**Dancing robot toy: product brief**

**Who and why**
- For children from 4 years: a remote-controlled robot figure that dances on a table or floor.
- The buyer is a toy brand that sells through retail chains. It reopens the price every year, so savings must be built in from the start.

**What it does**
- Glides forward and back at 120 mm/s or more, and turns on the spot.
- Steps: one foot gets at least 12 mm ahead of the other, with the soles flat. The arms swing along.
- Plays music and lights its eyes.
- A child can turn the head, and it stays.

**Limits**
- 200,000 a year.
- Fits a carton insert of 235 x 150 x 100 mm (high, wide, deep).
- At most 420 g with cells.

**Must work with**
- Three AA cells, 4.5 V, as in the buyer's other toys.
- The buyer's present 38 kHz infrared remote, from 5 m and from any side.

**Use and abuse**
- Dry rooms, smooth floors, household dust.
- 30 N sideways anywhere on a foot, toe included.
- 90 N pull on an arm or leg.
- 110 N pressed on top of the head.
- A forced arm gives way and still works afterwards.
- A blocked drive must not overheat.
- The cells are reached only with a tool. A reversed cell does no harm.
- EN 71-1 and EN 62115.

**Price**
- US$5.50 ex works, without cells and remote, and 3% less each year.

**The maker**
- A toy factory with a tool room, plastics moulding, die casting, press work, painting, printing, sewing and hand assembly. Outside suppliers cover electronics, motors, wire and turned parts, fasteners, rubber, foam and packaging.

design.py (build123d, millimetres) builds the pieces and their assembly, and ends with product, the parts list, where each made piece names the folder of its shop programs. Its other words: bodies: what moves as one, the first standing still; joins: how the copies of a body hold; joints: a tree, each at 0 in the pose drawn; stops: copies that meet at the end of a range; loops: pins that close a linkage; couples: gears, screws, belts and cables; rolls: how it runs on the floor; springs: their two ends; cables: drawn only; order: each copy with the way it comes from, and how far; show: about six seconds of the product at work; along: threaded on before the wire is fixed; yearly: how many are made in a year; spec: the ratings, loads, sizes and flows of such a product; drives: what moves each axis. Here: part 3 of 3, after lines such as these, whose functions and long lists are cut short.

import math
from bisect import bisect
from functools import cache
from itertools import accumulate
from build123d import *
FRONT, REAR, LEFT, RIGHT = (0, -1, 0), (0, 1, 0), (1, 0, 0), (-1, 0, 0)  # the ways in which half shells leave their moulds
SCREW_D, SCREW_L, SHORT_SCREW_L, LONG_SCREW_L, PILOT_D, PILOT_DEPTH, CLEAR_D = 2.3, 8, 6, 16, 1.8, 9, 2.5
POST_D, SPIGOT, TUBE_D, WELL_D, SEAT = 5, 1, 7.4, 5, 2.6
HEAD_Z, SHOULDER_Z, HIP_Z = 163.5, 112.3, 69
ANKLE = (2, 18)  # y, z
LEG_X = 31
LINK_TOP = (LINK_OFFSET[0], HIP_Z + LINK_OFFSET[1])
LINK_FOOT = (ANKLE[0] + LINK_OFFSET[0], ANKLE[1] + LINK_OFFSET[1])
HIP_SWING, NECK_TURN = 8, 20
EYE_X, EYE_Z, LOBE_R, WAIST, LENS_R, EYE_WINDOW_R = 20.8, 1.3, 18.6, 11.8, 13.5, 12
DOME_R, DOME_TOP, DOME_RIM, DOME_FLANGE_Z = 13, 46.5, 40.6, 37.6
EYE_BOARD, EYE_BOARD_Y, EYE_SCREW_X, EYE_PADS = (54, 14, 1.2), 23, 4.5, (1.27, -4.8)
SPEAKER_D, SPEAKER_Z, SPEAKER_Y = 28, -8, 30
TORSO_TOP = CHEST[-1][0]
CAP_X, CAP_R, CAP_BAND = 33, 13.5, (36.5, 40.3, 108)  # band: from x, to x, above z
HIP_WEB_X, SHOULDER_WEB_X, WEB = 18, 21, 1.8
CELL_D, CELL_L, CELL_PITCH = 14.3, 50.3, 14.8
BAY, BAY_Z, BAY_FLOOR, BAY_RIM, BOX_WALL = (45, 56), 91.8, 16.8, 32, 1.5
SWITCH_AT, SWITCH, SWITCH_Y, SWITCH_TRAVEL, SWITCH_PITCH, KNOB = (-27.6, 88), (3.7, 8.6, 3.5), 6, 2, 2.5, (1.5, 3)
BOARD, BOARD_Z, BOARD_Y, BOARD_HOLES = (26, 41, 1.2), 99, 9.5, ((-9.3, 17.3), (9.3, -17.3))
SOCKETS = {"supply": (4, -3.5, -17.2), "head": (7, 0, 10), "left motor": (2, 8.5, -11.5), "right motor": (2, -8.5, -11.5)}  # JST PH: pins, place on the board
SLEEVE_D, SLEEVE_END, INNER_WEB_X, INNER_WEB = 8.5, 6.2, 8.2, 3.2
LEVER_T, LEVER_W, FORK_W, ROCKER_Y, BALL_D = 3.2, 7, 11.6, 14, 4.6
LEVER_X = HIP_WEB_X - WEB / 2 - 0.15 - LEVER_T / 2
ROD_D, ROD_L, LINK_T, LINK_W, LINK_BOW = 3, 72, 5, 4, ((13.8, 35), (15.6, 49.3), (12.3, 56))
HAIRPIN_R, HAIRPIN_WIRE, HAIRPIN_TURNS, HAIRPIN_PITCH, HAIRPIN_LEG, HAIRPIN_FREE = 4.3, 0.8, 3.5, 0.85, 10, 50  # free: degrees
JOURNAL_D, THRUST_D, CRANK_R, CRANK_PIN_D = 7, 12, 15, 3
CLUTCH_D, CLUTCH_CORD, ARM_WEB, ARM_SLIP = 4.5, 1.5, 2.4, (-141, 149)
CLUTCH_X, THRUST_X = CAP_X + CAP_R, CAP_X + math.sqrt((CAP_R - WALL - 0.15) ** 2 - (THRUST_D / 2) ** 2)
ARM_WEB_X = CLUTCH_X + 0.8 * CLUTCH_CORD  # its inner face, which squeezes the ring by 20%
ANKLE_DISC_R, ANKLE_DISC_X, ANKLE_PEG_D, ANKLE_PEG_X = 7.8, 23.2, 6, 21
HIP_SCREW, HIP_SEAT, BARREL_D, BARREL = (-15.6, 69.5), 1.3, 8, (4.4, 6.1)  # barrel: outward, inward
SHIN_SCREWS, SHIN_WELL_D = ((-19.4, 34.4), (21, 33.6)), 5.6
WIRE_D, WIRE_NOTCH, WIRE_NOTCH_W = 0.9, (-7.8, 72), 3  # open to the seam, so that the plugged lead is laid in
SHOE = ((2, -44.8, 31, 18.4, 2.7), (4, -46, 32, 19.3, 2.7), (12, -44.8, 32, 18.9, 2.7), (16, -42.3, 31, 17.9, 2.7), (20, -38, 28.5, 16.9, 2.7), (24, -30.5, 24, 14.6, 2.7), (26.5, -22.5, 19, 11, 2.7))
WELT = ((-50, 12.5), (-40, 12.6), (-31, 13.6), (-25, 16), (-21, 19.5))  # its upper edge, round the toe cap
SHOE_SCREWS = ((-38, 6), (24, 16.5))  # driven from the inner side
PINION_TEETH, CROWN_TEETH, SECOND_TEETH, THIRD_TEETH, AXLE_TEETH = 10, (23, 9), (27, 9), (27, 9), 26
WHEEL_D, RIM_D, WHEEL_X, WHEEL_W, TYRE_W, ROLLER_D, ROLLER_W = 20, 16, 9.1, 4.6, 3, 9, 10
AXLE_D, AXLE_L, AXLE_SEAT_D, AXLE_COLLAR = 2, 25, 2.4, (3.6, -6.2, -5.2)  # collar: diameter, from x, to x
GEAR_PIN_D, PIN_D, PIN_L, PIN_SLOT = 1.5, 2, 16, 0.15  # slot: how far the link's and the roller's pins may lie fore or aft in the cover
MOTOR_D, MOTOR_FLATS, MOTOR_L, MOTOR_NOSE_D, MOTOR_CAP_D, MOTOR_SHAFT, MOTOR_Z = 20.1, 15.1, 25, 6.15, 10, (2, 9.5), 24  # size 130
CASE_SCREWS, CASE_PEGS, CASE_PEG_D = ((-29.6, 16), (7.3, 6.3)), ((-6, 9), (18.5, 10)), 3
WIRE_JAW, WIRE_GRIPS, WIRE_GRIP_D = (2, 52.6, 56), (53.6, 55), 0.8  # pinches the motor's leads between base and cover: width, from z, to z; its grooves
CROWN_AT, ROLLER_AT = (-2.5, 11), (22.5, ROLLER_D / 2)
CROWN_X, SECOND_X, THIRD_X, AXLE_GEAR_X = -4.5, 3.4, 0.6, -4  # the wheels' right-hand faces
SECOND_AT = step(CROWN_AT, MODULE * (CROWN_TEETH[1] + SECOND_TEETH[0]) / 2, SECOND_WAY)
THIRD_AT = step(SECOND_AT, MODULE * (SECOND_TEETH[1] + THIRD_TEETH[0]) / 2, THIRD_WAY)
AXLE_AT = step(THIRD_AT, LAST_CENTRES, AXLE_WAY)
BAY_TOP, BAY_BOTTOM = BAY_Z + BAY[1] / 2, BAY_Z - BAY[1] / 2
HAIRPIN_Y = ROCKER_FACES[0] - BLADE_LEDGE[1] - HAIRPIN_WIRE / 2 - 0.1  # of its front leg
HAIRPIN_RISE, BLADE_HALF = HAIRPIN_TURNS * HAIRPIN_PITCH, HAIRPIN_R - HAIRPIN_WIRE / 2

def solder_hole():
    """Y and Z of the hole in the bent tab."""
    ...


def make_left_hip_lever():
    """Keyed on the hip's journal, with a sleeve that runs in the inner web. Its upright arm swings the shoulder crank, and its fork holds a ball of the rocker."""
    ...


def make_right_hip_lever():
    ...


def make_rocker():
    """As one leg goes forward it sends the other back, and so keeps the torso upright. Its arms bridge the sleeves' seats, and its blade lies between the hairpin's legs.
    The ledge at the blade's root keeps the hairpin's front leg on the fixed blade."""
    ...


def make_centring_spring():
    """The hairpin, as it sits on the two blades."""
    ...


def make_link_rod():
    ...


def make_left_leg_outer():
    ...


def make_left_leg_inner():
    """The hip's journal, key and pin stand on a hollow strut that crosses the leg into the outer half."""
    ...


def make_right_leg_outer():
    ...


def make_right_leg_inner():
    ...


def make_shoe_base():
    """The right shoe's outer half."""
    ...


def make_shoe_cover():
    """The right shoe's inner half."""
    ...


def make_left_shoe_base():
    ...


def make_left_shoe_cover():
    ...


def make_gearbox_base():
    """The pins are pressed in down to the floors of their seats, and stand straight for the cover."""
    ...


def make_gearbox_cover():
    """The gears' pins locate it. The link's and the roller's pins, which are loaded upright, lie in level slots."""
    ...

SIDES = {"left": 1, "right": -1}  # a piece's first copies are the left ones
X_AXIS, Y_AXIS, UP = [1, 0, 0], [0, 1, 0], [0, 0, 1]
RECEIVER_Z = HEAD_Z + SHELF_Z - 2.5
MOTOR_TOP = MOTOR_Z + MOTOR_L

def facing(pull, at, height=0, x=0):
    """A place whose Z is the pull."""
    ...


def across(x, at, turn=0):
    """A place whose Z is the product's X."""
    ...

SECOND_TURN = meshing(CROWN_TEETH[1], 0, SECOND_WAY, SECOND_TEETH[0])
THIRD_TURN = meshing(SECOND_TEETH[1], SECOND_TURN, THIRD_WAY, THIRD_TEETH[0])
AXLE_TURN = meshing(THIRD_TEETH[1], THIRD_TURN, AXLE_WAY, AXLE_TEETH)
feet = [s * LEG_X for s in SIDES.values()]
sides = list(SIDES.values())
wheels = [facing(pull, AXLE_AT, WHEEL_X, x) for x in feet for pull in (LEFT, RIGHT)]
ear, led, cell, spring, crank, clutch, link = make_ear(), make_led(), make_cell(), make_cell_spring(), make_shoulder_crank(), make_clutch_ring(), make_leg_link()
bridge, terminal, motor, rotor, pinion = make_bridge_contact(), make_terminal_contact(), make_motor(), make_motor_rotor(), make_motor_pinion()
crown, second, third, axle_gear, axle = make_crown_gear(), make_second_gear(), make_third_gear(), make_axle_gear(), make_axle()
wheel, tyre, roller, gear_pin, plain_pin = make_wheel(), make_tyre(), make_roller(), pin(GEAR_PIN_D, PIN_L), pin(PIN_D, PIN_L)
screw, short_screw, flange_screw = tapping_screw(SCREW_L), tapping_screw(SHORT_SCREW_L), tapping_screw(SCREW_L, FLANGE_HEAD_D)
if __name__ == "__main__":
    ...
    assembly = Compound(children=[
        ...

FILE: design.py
        *[Location((0, 0, SHOULDER_Z), (0, 0, 90 - 90 * s)) * crank for s in sides],  # Shoulder crank
        *[across(s * (CLUTCH_X + ARM_WEB_X) / 2, (0, SHOULDER_Z)) * clutch for s in sides],  # Clutch ring
        Location((0, 0, HIP_Z)) * make_left_hip_lever(),  # Left hip lever-1
        Location((0, 0, HIP_Z)) * make_right_hip_lever(),  # Right hip lever-1
        *[facing((-s, 0, 0), (0, HIP_Z), -SLEEVE_END) * flange_screw for s in sides],  # Lever screw
        Plane.XZ.location * Location((0, HIP_Z, ROCKER_Y)) * make_rocker(),  # Rocker-1
        Plane.XZ.location * Location((0, HIP_Z, HAIRPIN_Y - HAIRPIN_RISE)) * make_centring_spring(),  # Centring spring-1
        across(-ROD_L / 2, LINK_TOP) * make_link_rod(),  # Link rod-1
        *[across(x, (0, 0)) * link for x in feet],  # Leg link
        Location((LEG_X, 0, 0)) * make_left_leg_outer(),  # Left leg outer-1
        Location((LEG_X, 0, 0)) * make_left_leg_inner(),  # Left leg inner-1
        Location((-LEG_X, 0, 0)) * make_right_leg_outer(),  # Right leg outer-1
        Location((-LEG_X, 0, 0)) * make_right_leg_inner(),  # Right leg inner-1
        *[facing((s, 0, 0), HIP_SCREW, HIP_SEAT, s * LEG_X) * short_screw for s in sides],  # Hip screw
        *[facing((-s, 0, 0), at, SEAT, s * LEG_X) * screw for s in sides for at in SHIN_SCREWS],  # Shin screw
        Location((LEG_X, 0, 0)) * make_left_shoe_base(),  # Left shoe base-1
        Location((LEG_X, 0, 0)) * make_left_shoe_cover(),  # Left shoe cover-1
        Location((-LEG_X, 0, 0)) * make_shoe_base(),  # Shoe base-1
        Location((-LEG_X, 0, 0)) * make_shoe_cover(),  # Shoe cover-1
        *[facing((-s, 0, 0), at, SEAT, s * LEG_X) * screw for s in sides for at in SHOE_SCREWS],  # Shoe screw
        *[Location((x, 0, 0)) * make_gearbox_base() for x in feet],  # Gearbox base
        *[Location((x, 0, 0)) * make_gearbox_cover() for x in feet],  # Gearbox cover
        *[facing(LEFT, at, SEAT, x) * screw for x in feet for at in CASE_SCREWS],  # Gearbox screw
        *[Location((x, CROWN_AT[0], MOTOR_Z), (180, 0, 0)) * motor for x in feet],  # Motor
        *[Location((x, CROWN_AT[0], MOTOR_Z), (180, 0, 0)) * rotor for x in feet],  # Motor rotor
        *[Location((x, CROWN_AT[0], MOTOR_Z - MOTOR_SHAFT[1])) * pinion for x in feet],  # Motor pinion
        *[across(x + CROWN_X, CROWN_AT) * crown for x in feet],  # Crown gear
        *[across(x + SECOND_X, SECOND_AT, SECOND_TURN) * second for x in feet],  # Second gear
        *[across(x + THIRD_X, THIRD_AT, THIRD_TURN) * third for x in feet],  # Third gear
        *[across(x + AXLE_GEAR_X, AXLE_AT, AXLE_TURN) * axle_gear for x in feet],  # Axle gear
        *[across(x - PIN_L / 2, at) * gear_pin for x in feet for at in (CROWN_AT, SECOND_AT, THIRD_AT)],  # Gear pin
        *[across(x - PIN_L / 2, LINK_FOOT) * plain_pin for x in feet],  # Link pin
        *[across(x - PIN_L / 2, ROLLER_AT) * plain_pin for x in feet],  # Roller pin
        *[across(x, ROLLER_AT) * roller for x in feet],  # Roller
        *[across(x - AXLE_L / 2, AXLE_AT) * axle for x in feet],  # Axle
        *[place * wheel for place in wheels],  # Wheel
        *[place * Location((0, 0, (WHEEL_W - TYRE_W) / 2)) * tyre for place in wheels],  # Tyre
    ])


def made(name, material, finish, **more):
    return {name: {"folder": name.lower().replace(" ", "_"), "material": material, "finish": finish, **more}}


def copies(name, first, count=1):
    return [f"{name}-{first + k}" for k in range(count)]


def put(names, way, travel, **more):
    return {"put": [names] if isinstance(names, str) else names, "from": list(way), "travel": travel, **more}


def hinge(name, on, moves, at, axis=X_AXIS, **more):
    return {"name": name, "type": "hinge", "on": on, "moves": moves, "at": list(at), "axis": axis, **more}


def wire(colour, *through, d=WIRE_D):
    return {"d": d, "finish": f"{colour} plastic", "through": [[body, list(at), *map(list, way)] for body, at, *way in through]}


def plug(socket, pin_number):
    """Where a wire leaves a plug of the main board."""
    pins, x, z = SOCKETS[socket]
    return x + 2 * pin_number - pins - 1, BOARD_Y - BOARD[2] - 8, BOARD_Z + z


WHITE, BLACK, BLUE, NATURAL = "#f1eff5 plastic", "#141416 plastic", "#1018c8 clear plastic", "#ecead9 plastic"
DOWN = (0, 0, -1)
SPRING_PLATES = ("Bridge contact-1", "Bridge contact-2", "Terminal contact-1")
bodies = {"torso": ["Torso rear-1"], "switch knob": ["Switch slider-1", "Switch cap-1"], "rocker": ["Rocker-1"],
          "head": ["Head rear-1", "Head front-1", "Visor-1", "Crown panel-1", "Crown dome-1", "Speaker-1", "Infrared receiver-1", "Eye board-1", "Neck ring-1",
                   *copies("Ear", 1, 2), *copies("Head screw", 1, 4), *copies("Eye LED", 1, 2), *copies("Eye screw", 1, 2)]}
joints = [hinge("neck", "torso", "head", (0, 0, TORSO_TOP), UP, range=[-NECK_TURN, NECK_TURN], holds_by=["Neck ring-1", "Torso rear-1"]),
          {"name": "power", "type": "slide", "on": "torso", "moves": "switch knob", "at": [SWITCH_AT[0], SWITCH_Y + SWITCH[2], SWITCH_AT[1]], "axis": UP,
           "range": [-SWITCH_TRAVEL, 0], "holds_by": ["Switch slider-1", "Power switch-1"]}]
joins = [["Visor-1", "Head front-1", "stake"], ["Chest shield-1", "Torso front-1", "stake"], ["Speaker-1", "Head rear-1", "glue"], ["Infrared receiver-1", "Head rear-1", "glue"],
         ["Switch cap-1", "Switch slider-1", "press"], *([name, "Eye board-1", "solder"] for name in copies("Eye LED", 1, 2)),
         *([f"{name.capitalize()} socket-1", "Main board-1", "solder"] for name in SOCKETS),
         *([spring, plate, "solder"] for spring, plate in zip(copies("Cell spring", 1, 3), SPRING_PLATES))]
stops = [{"joint": "neck", "at": NECK_TURN, "between": ["Head rear-1", "Torso rear-1"]}, {"joint": "neck", "at": -NECK_TURN, "between": ["Head front-1", "Torso front-1"]},
         *({"joint": "left hip", "at": s * HIP_SWING, "between": ["Left leg inner-1", "Link rod-1"]} for s in (-1, 1))]
loops, couples, drives, cables, limb_groups = [], [], [], [], []

for n, (side, s) in enumerate(SIDES.items(), 1):
    x, Side, out, inward = s * LEG_X, side.capitalize(), (s, 0, 0), (-s, 0, 0)
    pair = lambda name: copies(name, 2 * n - 1, 2)
    pins = [*copies("Gear pin", 3 * n - 2, 3), f"Link pin-{n}", f"Roller pin-{n}"]
    shoe_base, shoe_cover = (f"{'Left shoe' if s > 0 else 'Shoe'} {half}-1" for half in ("base", "cover"))
    bodies |= {
        f"{side} arm": [f"{Side} arm front-1", f"{Side} arm rear-1", f"Arm screw-{n}"], f"{side} crank": [f"Shoulder crank-{n}", f"Clutch ring-{n}"],
        f"{side} leg": [f"{Side} leg outer-1", f"{Side} leg inner-1", f"Hip screw-{n}", *pair("Shin screw"), f"{Side} hip lever-1", f"Lever screw-{n}"],
        f"{side} link": [f"Leg link-{n}"],
        f"{side} shoe": [shoe_base, shoe_cover, *(f"{name}-{n}" for name in ("Gearbox base", "Gearbox cover", "Motor")), *pair("Shoe screw"), *pair("Gearbox screw"), *pins],
        f"{side} wheels": [f"Axle-{n}", f"Axle gear-{n}", *pair("Wheel"), *pair("Tyre")],
        f"{side} roller": [f"Roller-{n}"], f"{side} third gear": [f"Third gear-{n}"], f"{side} second gear": [f"Second gear-{n}"], f"{side} crown gear": [f"Crown gear-{n}"],
        f"{side} rotor": [f"Motor rotor-{n}", f"Motor pinion-{n}"]}
    joints += [  # one foot's wheels pull it ahead of the other, against the centring spring
        hinge(f"{side} hip", "torso", f"{side} leg", (s * HIP_WEB_X, 0, HIP_Z), **({"range": [-HIP_SWING, HIP_SWING]} if n == 1 else {})),
        hinge(f"{side} ankle", f"{side} leg", f"{side} shoe", (x, *ANKLE)),
        hinge(f"{side} link", "torso", f"{side} link", (x, *LINK_TOP)),
        hinge(f"{side} shoulder", "torso", f"{side} crank", (s * CAP_X, 0, SHOULDER_Z)),
        hinge(f"{side} clutch", f"{side} crank", f"{side} arm", (s * ARM_WEB_X, 0, SHOULDER_Z), range=list(ARM_SLIP), holds_by=[f"Clutch ring-{n}", f"{Side} arm front-1"]),
        hinge(f"{side} wheels", f"{side} shoe", f"{side} wheels", (x, *AXLE_AT)),
        *(hinge(f"{side} {name}", f"{side} shoe", f"{side} {name}", (x, *at)) for name, at in (("roller", ROLLER_AT), ("third gear", THIRD_AT), ("second gear", SECOND_AT), ("crown gear", CROWN_AT))),
        hinge(f"{side} rotor", f"{side} shoe", f"{side} rotor", (x, CROWN_AT[0], MOTOR_Z), UP)]
    loops += [
        {"between": [f"{side} link", f"{side} shoe"], "at": [x, *LINK_FOOT], "axis": X_AXIS},
        {"between": [f"{side} leg", f"{side} crank"], "type": "slot", "at": [s * LEVER_X, 0, SHOULDER_Z - CRANK_R], "axis": X_AXIS, "along": UP}]
    couples += [
        {"follows": f"{side} third gear", "drive": f"{side} wheels", "ratio": -AXLE_TEETH / THIRD_TEETH[1], "between": [f"Third gear-{n}", f"Axle gear-{n}"]},
        {"follows": f"{side} second gear", "drive": f"{side} third gear", "ratio": -THIRD_TEETH[0] / SECOND_TEETH[1], "between": [f"Second gear-{n}", f"Third gear-{n}"]},
        {"follows": f"{side} crown gear", "drive": f"{side} second gear", "ratio": -SECOND_TEETH[0] / CROWN_TEETH[1], "between": [f"Crown gear-{n}", f"Second gear-{n}"]},
        {"follows": f"{side} rotor", "drive": f"{side} crown gear", "ratio": CROWN_TEETH[0] / PINION_TEETH, "between": [f"Motor pinion-{n}", f"Crown gear-{n}"]}]
    # 1 mN m at 8000 rpm, and 3.5 at stall, through 59.8:1 at 60%: 140 mm/s on the 20 mm wheels
    drives += [{"joint": f"{side} wheels", "by": [f"Motor-{n}", f"Motor rotor-{n}"], "rated": 0.035, "peak": 0.12, "speed": 800, "brake": False}]
    joins += [[f"Motor pinion-{n}", f"Motor rotor-{n}", "press"], [f"Axle gear-{n}", f"Axle-{n}", "press"],
              *([name, f"Axle-{n}", "press"] for name in pair("Wheel")), *([name, f"Gearbox base-{n}", "press"] for name in pins),
              *([a, b, "press"] for a, b in zip(pair("Tyre"), pair("Wheel")))]
    # Each lead goes from its tab through the gearbox's jaw, and from there in a loop of slack, 10 mm longer than the straight way, to the leg's notch
    for number, (colour, k, grip, slack) in enumerate((("yellow", 1, WIRE_GRIPS[1], ((1.5, -9, 56.5), (2, -12, 61), (1, -9.5, 66.5))), ("blue", -1, WIRE_GRIPS[0], ((2, 3.5, 55), (3, 5, 60), (2, -1, 62.5), (0, -6.5, 66.5)))), 1):
        y, end, along = WIRE_NOTCH[0] - 0.55 * k, plug(f"{side} motor", number if s > 0 else 3 - number), (0, -k, 0)
        cables.append(wire(colour, (f"{side} shoe", (x, CROWN_AT[0] + 7 * k, MOTOR_TOP + 2.5), UP), *((f"{side} shoe", (x, CROWN_AT[0] + way * k * 1.5, grip), along) for way in (1, -1)),
                           *((f"{side} leg", (x + s * u, v, z)) for u, v, z in slack), (f"{side} leg", (x - s * 1.5, y, 70.8)),
                           (f"{side} leg", (x - s * 5.5, y, WIRE_NOTCH[1]), inward), ("torso", (s * 21.3, y - 1.5, 76.5)), ("torso", (s * 19.8, -10 - 0.6 * k, 83 - 0.6 * k)),
                           ("torso", (s * 13, -10 - 0.8 * k, end[2])), ("torso", end, Y_AXIS)))
    limb_groups += [
        {"group": f"{side} crank", "steps": [{"put": [f"Shoulder crank-{n}"]}, put(f"Clutch ring-{n}", out, 7)]},
        {"group": f"{side} motor", "steps": [{"put": [f"Motor-{n}", f"Motor rotor-{n}"]}, put(f"Motor pinion-{n}", DOWN, 8)]},
        {"group": f"{side} axle", "steps": [{"put": [f"Axle-{n}"]}, put(f"Axle gear-{n}", LEFT, 20)]},
        *({"group": name, "steps": [{"put": [name]}, put(tyre_name, way, 6)]} for name, tyre_name, way in zip(pair("Wheel"), pair("Tyre"), (LEFT, RIGHT))),
        {"group": f"{side} gearbox", "steps": [
            {"put": [f"Gearbox base-{n}"]}, put(pins, LEFT, 18), put(f"Crown gear-{n}", LEFT, 15), put(f"@{side} motor", LEFT, 18),
            put(f"@{side} axle", LEFT, 22), put(f"Third gear-{n}", LEFT, 15), put(f"Second gear-{n}", LEFT, 15), put([f"Roller-{n}", f"Leg link-{n}"], LEFT, 16),
            put(f"Gearbox cover-{n}", LEFT, 16), put(pair("Gearbox screw"), LEFT, 18), put("@" + pair("Wheel")[0], LEFT, 8), put("@" + pair("Wheel")[1], RIGHT, 8)]},
        {"group": f"{side} shoe", "steps": [{"put": [shoe_base]}, put(f"@{side} gearbox", inward, 18), put(shoe_cover, inward, 18), put(pair("Shoe screw"), inward, 25)]},
        {"group": f"{side} leg", "steps": [
            {"put": [f"{Side} leg outer-1"]}, put(f"@{side} shoe", inward, 25), put(f"{Side} leg inner-1", inward, 25), put(pair("Shin screw"), inward, 30), put(f"Hip screw-{n}", out, 30),
            put(f"{Side} hip lever-1", inward, 13), put(f"Lever screw-{n}", inward, 12)]}]
joints.append(hinge("rocker", "torso", "rocker", (0, -ROCKER_Y, HIP_Z), Y_AXIS))
couples += [
    {"follows": "rocker", "drive": "left hip", "ratio": ROCKER_Y / LEVER_X, "between": ["Rocker-1", "Left hip lever-1"]},
    {"follows": "right hip", "drive": "rocker", "ratio": -LEVER_X / ROCKER_Y, "between": ["Right hip lever-1", "Rocker-1"]}]

springs = [{"copy": "Centring spring-1", "from": ["torso", [-HAIRPIN_R, HAIRPIN_RISE - HAIRPIN_Y, HIP_Z + HAIRPIN_LEG]], "to": ["rocker", [HAIRPIN_R, -HAIRPIN_Y, HIP_Z + HAIRPIN_LEG]], "window": True}]

# Motor rail: three AA cells, 4.5 V and 2 A at most, through the supply socket, a MOSFET against wrong polarity, a 4 A MOSFET as the main switch, and a resettable fuse
#   that holds 1.1 A. The slide switch stops everything: it pulls that MOSFET's gate down, with 0.5 mA. A 5.6 V Zener diode takes what the motors generate when the toy is pushed.
# Motors: 0.39 A each at the rated torque and 1 A at stall. Each has a DRV8837 (1.8 A, from 0 V up), a motor socket and a pair of wires in its leg. The controller reads
#   each bridge's shunt, and shuts a bridge off that takes over 0.5 A for half a second.
# Logic rail: 3.3 V, 6 mA, behind a diode and 330 uF, which bridge the motors' starts; for controller, bridges' logic and receiver. Sound rail: 3.3 V, 0.25 A, for the voice chip.
# Seven wires pass the neck from the head socket: receiver (plus, minus, signal), speaker (from the voice chip) and eyes (30 mA from the motor rail, by a transistor).
plus_tab, minus_tab = ((way * CELL_PITCH, BAY_FLOOR + solder_hole()[0], end + way * solder_hole()[1]) for end, way in ((BAY_TOP, -1), (BAY_BOTTOM, 1)))
cables += [
    *(wire("brown", ("torso", (SWITCH_AT[0], SWITCH_Y - 3, SWITCH_AT[1] + k * SWITCH_PITCH), FRONT), ("torso", (-25.5, -5, 89.5 + 2 * k)), ("torso", (-19, -13, 90 + 1.5 * k)),
           ("torso", (-11 + k, -14, 85 + k)), ("torso", (plug("supply", 1 + k)[0], -6, plug("supply", 1)[2])), ("torso", plug("supply", 1 + k), Y_AXIS)) for k in (0, 1)),
    wire("black", ("torso", minus_tab, (0, -1, 1)), ("torso", (12.6, 10.5, 72.5)), ("torso", (12, 5.5, 77.5)), ("torso", (11.5, -1.5, 80.5)), ("torso", (6, -7, 82.5)), ("torso", (-0.5, -6.5, 83.5)), ("torso", plug("supply", 3), Y_AXIS)),
    wire("red", ("torso", plus_tab, (0, -1, -1)), ("torso", (-15, 8.5, 111.5)), ("torso", (-12, 2.5, 105.5)), ("torso", (-7, -4, 100)), ("torso", (-1.5, -7, 91)), ("torso", (-0.5, -4.5, 84)), ("torso", plug("supply", 4), Y_AXIS))]
eye_pads = [(u, EYE_BOARD[2] - EYE_BOARD_Y, HEAD_Z + EYE_Z + EYE_PADS[1]) for u in (-EYE_PADS[0], EYE_PADS[0])]
speaker_tabs = [(u, SPEAKER_Y - 2.8, HEAD_Z + SPEAKER_Z - 9.5) for u in (-2.5, 2.5)]
receiver_legs = [(u, 0, RECEIVER_Z - 4) for u in (-2.54, 0, 2.54)]
head_ends = [*((at, UP) for at in receiver_legs), *((at, REAR) for at in speaker_tabs), *((at, FRONT) for at in eye_pads)]
for number, (colour, (end, way)) in enumerate(zip(("white", "black", "red", "green", "green", "orange", "grey"), head_ends), 1):
    start = plug("head", number)
    u = 0.65 * start[0]
    cables.append(wire(colour, ("torso", start, FRONT), ("torso", (0.85 * start[0], -5.5, 112)), ("torso", (u, -2.5, 119), UP), ("head", (u, -1.5, 129), UP),
                       ("head", ((u + end[0]) / 2, 0.4 * end[1], (end[2] + 129) / 2 + 3)), ("head", end, way), d=0.8))

tapping = lambda length: {"bought": f"TAPPING {SCREW_D}x{length}"}
flanged = {"bought": "washer-head tapping screw 2.3 x 8", "material": "steel", "finish": "zinc steel", "grams": 0.45,
           "threads": [{"male": True, "d": SCREW_D, "pitch": -1, "from": [0, 0, 0], "to": [0, 0, -SCREW_L]}]}
socket = lambda pins: {"bought": f"JST PH connector, {pins} pins, 2 A, header and plug", "material": "PA6", "finish": NATURAL, "grams": 0.15 * pins}
MOTOR_NAME, SWITCH_NAME = "brushed DC motor size 130, 4.5 V 1 W, knurled shaft, with 100 nF capacitor", "slide switch SS-12D00, 50 V 0.5 A, with detent"
pieces = {}
for name in ("Torso rear", "Torso front", "Battery door", "Head rear", "Head front", "Left arm front", "Left arm rear", "Right arm front", "Right arm rear",
             "Left leg outer", "Left leg inner", "Right leg outer", "Right leg inner"):
    pieces |= made(name, "ABS", WHITE)
for name in ("Ear", "Crown panel", "Shoe base", "Shoe cover", "Left shoe base", "Left shoe cover", "Gearbox base", "Gearbox cover"):
    pieces |= made(name, "ABS", BLACK)
for name in ("Motor pinion", "Crown gear", "Second gear", "Third gear", "Axle gear", "Roller", "Left hip lever", "Right hip lever", "Shoulder crank", "Rocker"):
    pieces |= made(name, "acetal (POM)", NATURAL)
pieces |= made("Visor", "ABS", BLUE, set=True) | made("Chest shield", "ABS", BLUE, set=True) | made("Crown dome", "ABS", BLUE) | made("Switch cap", "ABS", "#d8281e plastic")
pieces |= made("Leg link", "acetal (POM)", BLACK) | made("Wheel", "acetal (POM)", BLACK) | made("Tyre", "TPE", "black rubber")
pieces |= made("Axle", "cold-heading steel C10C", "nickel") | made("Link rod", "stainless spring steel 301", "stainless steel")
pieces |= made("Bridge contact", "brass C260", "nickel", flexible=True) | made("Terminal contact", "brass C260", "nickel", flexible=True)  # only their barbs bend
pieces |= made("Cell spring", "spring steel", "nickel") | made("Centring spring", "stainless spring steel 301", "stainless steel", flexible=True) | made("Neck ring", "foam", "black foam")
pieces |= made("Main board", "FR4", "green") | made("Eye board", "FR4", "green")
pieces |= {f"{name} screw": tapping(SCREW_L) for name in ("Door", "Head", "Arm", "Shin", "Shoe", "Gearbox")} | {"Torso screw": tapping(LONG_SCREW_L)}
pieces |= {f"{name} screw": tapping(SHORT_SCREW_L) for name in ("Board", "Eye", "Hip")}
pieces |= {f"{name.capitalize()} socket": socket(pins) for name, (pins, _, _) in SOCKETS.items()}
pieces |= {
    "Lever screw": flanged, "Cell": {"bought": "CELL AA", "grams": 23}, "Clutch ring": {"bought": f"ORING {CLUTCH_D}x{CLUTCH_CORD}"},
    "Door washer": {"bought": "nylon screw-retaining washer for 2.3 mm", "material": "PA6", "finish": NATURAL, "grams": 0.01},
    "Gear pin": {"bought": f"ISO2338 {GEAR_PIN_D}x{PIN_L}"}, "Link pin": {"bought": f"ISO2338 {PIN_D}x{PIN_L}"}, "Roller pin": {"bought": f"ISO2338 {PIN_D}x{PIN_L}"},
    "Motor": {"bought": MOTOR_NAME, "material": "steel", "finish": "zinc steel", "grams": 11}, "Motor rotor": {"bought": MOTOR_NAME, "material": "steel", "finish": "steel", "grams": 5},
    "Power switch": {"bought": SWITCH_NAME, "material": "steel", "finish": "nickel", "grams": 0.3}, "Switch slider": {"bought": SWITCH_NAME, "material": "acetal (POM)", "finish": BLACK, "grams": 0.05},
    "Speaker": {"bought": "speaker 28 mm, 8 ohm 0.5 W", "material": "steel", "finish": "blackened steel", "grams": 5},
    "Infrared receiver": {"bought": "infrared receiver 38 kHz, 2.7 to 5.5 V, with lead spacer", "material": "PC", "finish": BLACK, "grams": 0.6},
    "Eye LED": {"bought": "LED lamp 5 mm, white, 20 mA, leads cropped", "material": "PC", "finish": "clear", "grams": 0.3}}

order = [
    *limb_groups,
    {"group": "legs", "steps": [{"put": ["Link rod-1"]}, put("@left leg", LEFT, 25), put("@right leg", RIGHT, 25)]},  # a gripper on each leg; the rod is shut in between them
    {"group": "eyes", "steps": [{"put": ["Eye board-1"]}, put(copies("Eye LED", 1, 2), FRONT, 8)]},
    {"group": "face", "steps": [{"put": ["Head front-1"]}, put("Visor-1", FRONT, 20), put("@eyes", REAR, 35), put(copies("Eye screw", 1, 2), REAR, 35)]},
    {"group": "crown", "steps": [{"put": ["Crown panel-1"]}, put("Crown dome-1", DOWN, 22)]},
    {"group": "head", "steps": [
        {"put": ["Head rear-1"]}, put("Speaker-1", FRONT, 35), put(copies("Ear", 1, 2), FRONT, 25), put("@crown", FRONT, 32),
        {"put": ["Infrared receiver-1"], "path": [[0, 0, -20], [0, -12, 0]]}, put("@face", FRONT, 45), put(copies("Head screw", 1, 4), REAR, 45),
        put("Neck ring-1", RIGHT, 25)]},
    {"group": "switch", "steps": [{"put": ["Power switch-1", "Switch slider-1"]}, put("Switch cap-1", REAR, 5)]},
    {"group": "board", "steps": [{"put": ["Main board-1"]}, put([f"{name.capitalize()} socket-1" for name in SOCKETS], FRONT, 8)]},
    {"group": "chest", "steps": [{"put": ["Torso front-1"]}, put("Chest shield-1", FRONT, 15)]},
    *({"group": plate, "steps": [{"put": [plate]}, put(f"Cell spring-{k}", (0, 0, way), 3)]} for k, (plate, way) in enumerate(zip(SPRING_PLATES, (1, -1, 1)), 1)),
    {"put": ["Torso rear-1"]},
    *(put(name, REAR, 25) for name in (*(f"@{plate}" for plate in SPRING_PLATES), "Terminal contact-2")),
    put("@switch", FRONT, 25), put("@board", FRONT, 30), put(copies("Board screw", 1, 2), FRONT, 30),
    put("@legs", FRONT, 50),
    *({"put": [f"@{side} crank"], "turn": {"at": [0, 0, SHOULDER_Z - CRANK_R], "axis": X_AXIS, "angle": 70}, "path": [[s * 4.5, 0, 0], [0, -20, 0]]} for side, s in SIDES.items()),  # the pin goes into the lever's slot, and the crank is swung back and up into its seats
    put("Centring spring-1", FRONT, 14), put("Rocker-1", FRONT, 14), put("@head", FRONT, 30), put("@chest", FRONT, 50),
    put(copies("Torso screw", 1, 4), REAR, 40), put(["Left arm front-1", "Right arm front-1"], FRONT, 25), put(["Left arm rear-1", "Right arm rear-1"], REAR, 25),
    put(copies("Arm screw", 1, 2), REAR, 20), put(copies("Cell", 1, 3), REAR, 20),
    put("Door washer-1", REAR, 5), {"put": ["Battery door-1"], "path": [[0, 0, -1.5], [0, 10, 0]]}, put("Door screw-1", REAR, 12)]

STRIDE = (HIP_Z - ANKLE[1]) * math.sin(math.radians(HIP_SWING))  # of each foot, from under the torso


def dance(roll, lead, seconds):
    """The torso has come so far. lead: 1 with the left foot a stride ahead and the right one a stride behind, -1 the other way round."""
    turn = lambda travel: math.degrees(2 * travel / WHEEL_D)
    return {"move": {"roll": roll, "left hip": -lead * HIP_SWING, **{f"{side} wheels": turn(roll + s * lead * STRIDE) for side, s in SIDES.items()}}, "seconds": seconds}


product = {
    "name": "Infrared dancing robot toy",
    "yearly": 200000,
    "pieces": pieces,
    "bodies": bodies,
    "joins": joins,
    "joints": joints,
    "stops": stops,
    "loops": loops,
    "couples": couples,
    "drives": drives,
    "springs": springs,
    "rolls": {"along": list(FRONT), "wheels": [["left wheels", "Tyre-1"], ["right wheels", "Tyre-3"], ["left roller", "Roller-1"], ["right roller", "Roller-2"]]},
    "cables": cables,
    "order": order,
    "show": [{"light": True, "seconds": 0.4},
             *(dance(strides * STRIDE, lead, 0.45) for strides, lead in ((1, 1), (3, -1), (5, 1), (7, -1), (8, 0))),
             dance(150, 0, 0.8), dance(0, 0, 1.2), dance(0, 1, 0.35), dance(0, -1, 0.5), dance(0, 1, 0.5), dance(0, 0, 0.35)],
    "spec": {"size": [136, 88, 210], "grams": 335, "volts": 4.5,
             "loads": [{"on": "Left leg outer-1", "newtons": 30, "way": list(LEFT), "at": [LEG_X + ANKLE_DISC_X, *ANKLE]},  # a child's pushes, and the pulls and the pressure of the toy standard EN 71-1
                       {"on": "Left leg inner-1", "newtons": 90, "way": list(DOWN), "at": [LEG_X - ANKLE_PEG_X, *ANKLE]},
                       {"on": "Left shoe cover-1", "newtons": 30, "way": list(LEFT), "at": [LEG_X - 5, SHOE[1][1] + 2, WELT[0][1] - 3]},
                       {"on": "Crown dome-1", "newtons": 110, "way": list(DOWN), "at": [0, 0, HEAD_Z + DOME_TOP]},
                       {"on": "Left arm front-1", "newtons": 90, "way": list(LEFT), "at": [ARM_WEB_X, 0, SHOULDER_Z]}]},
}
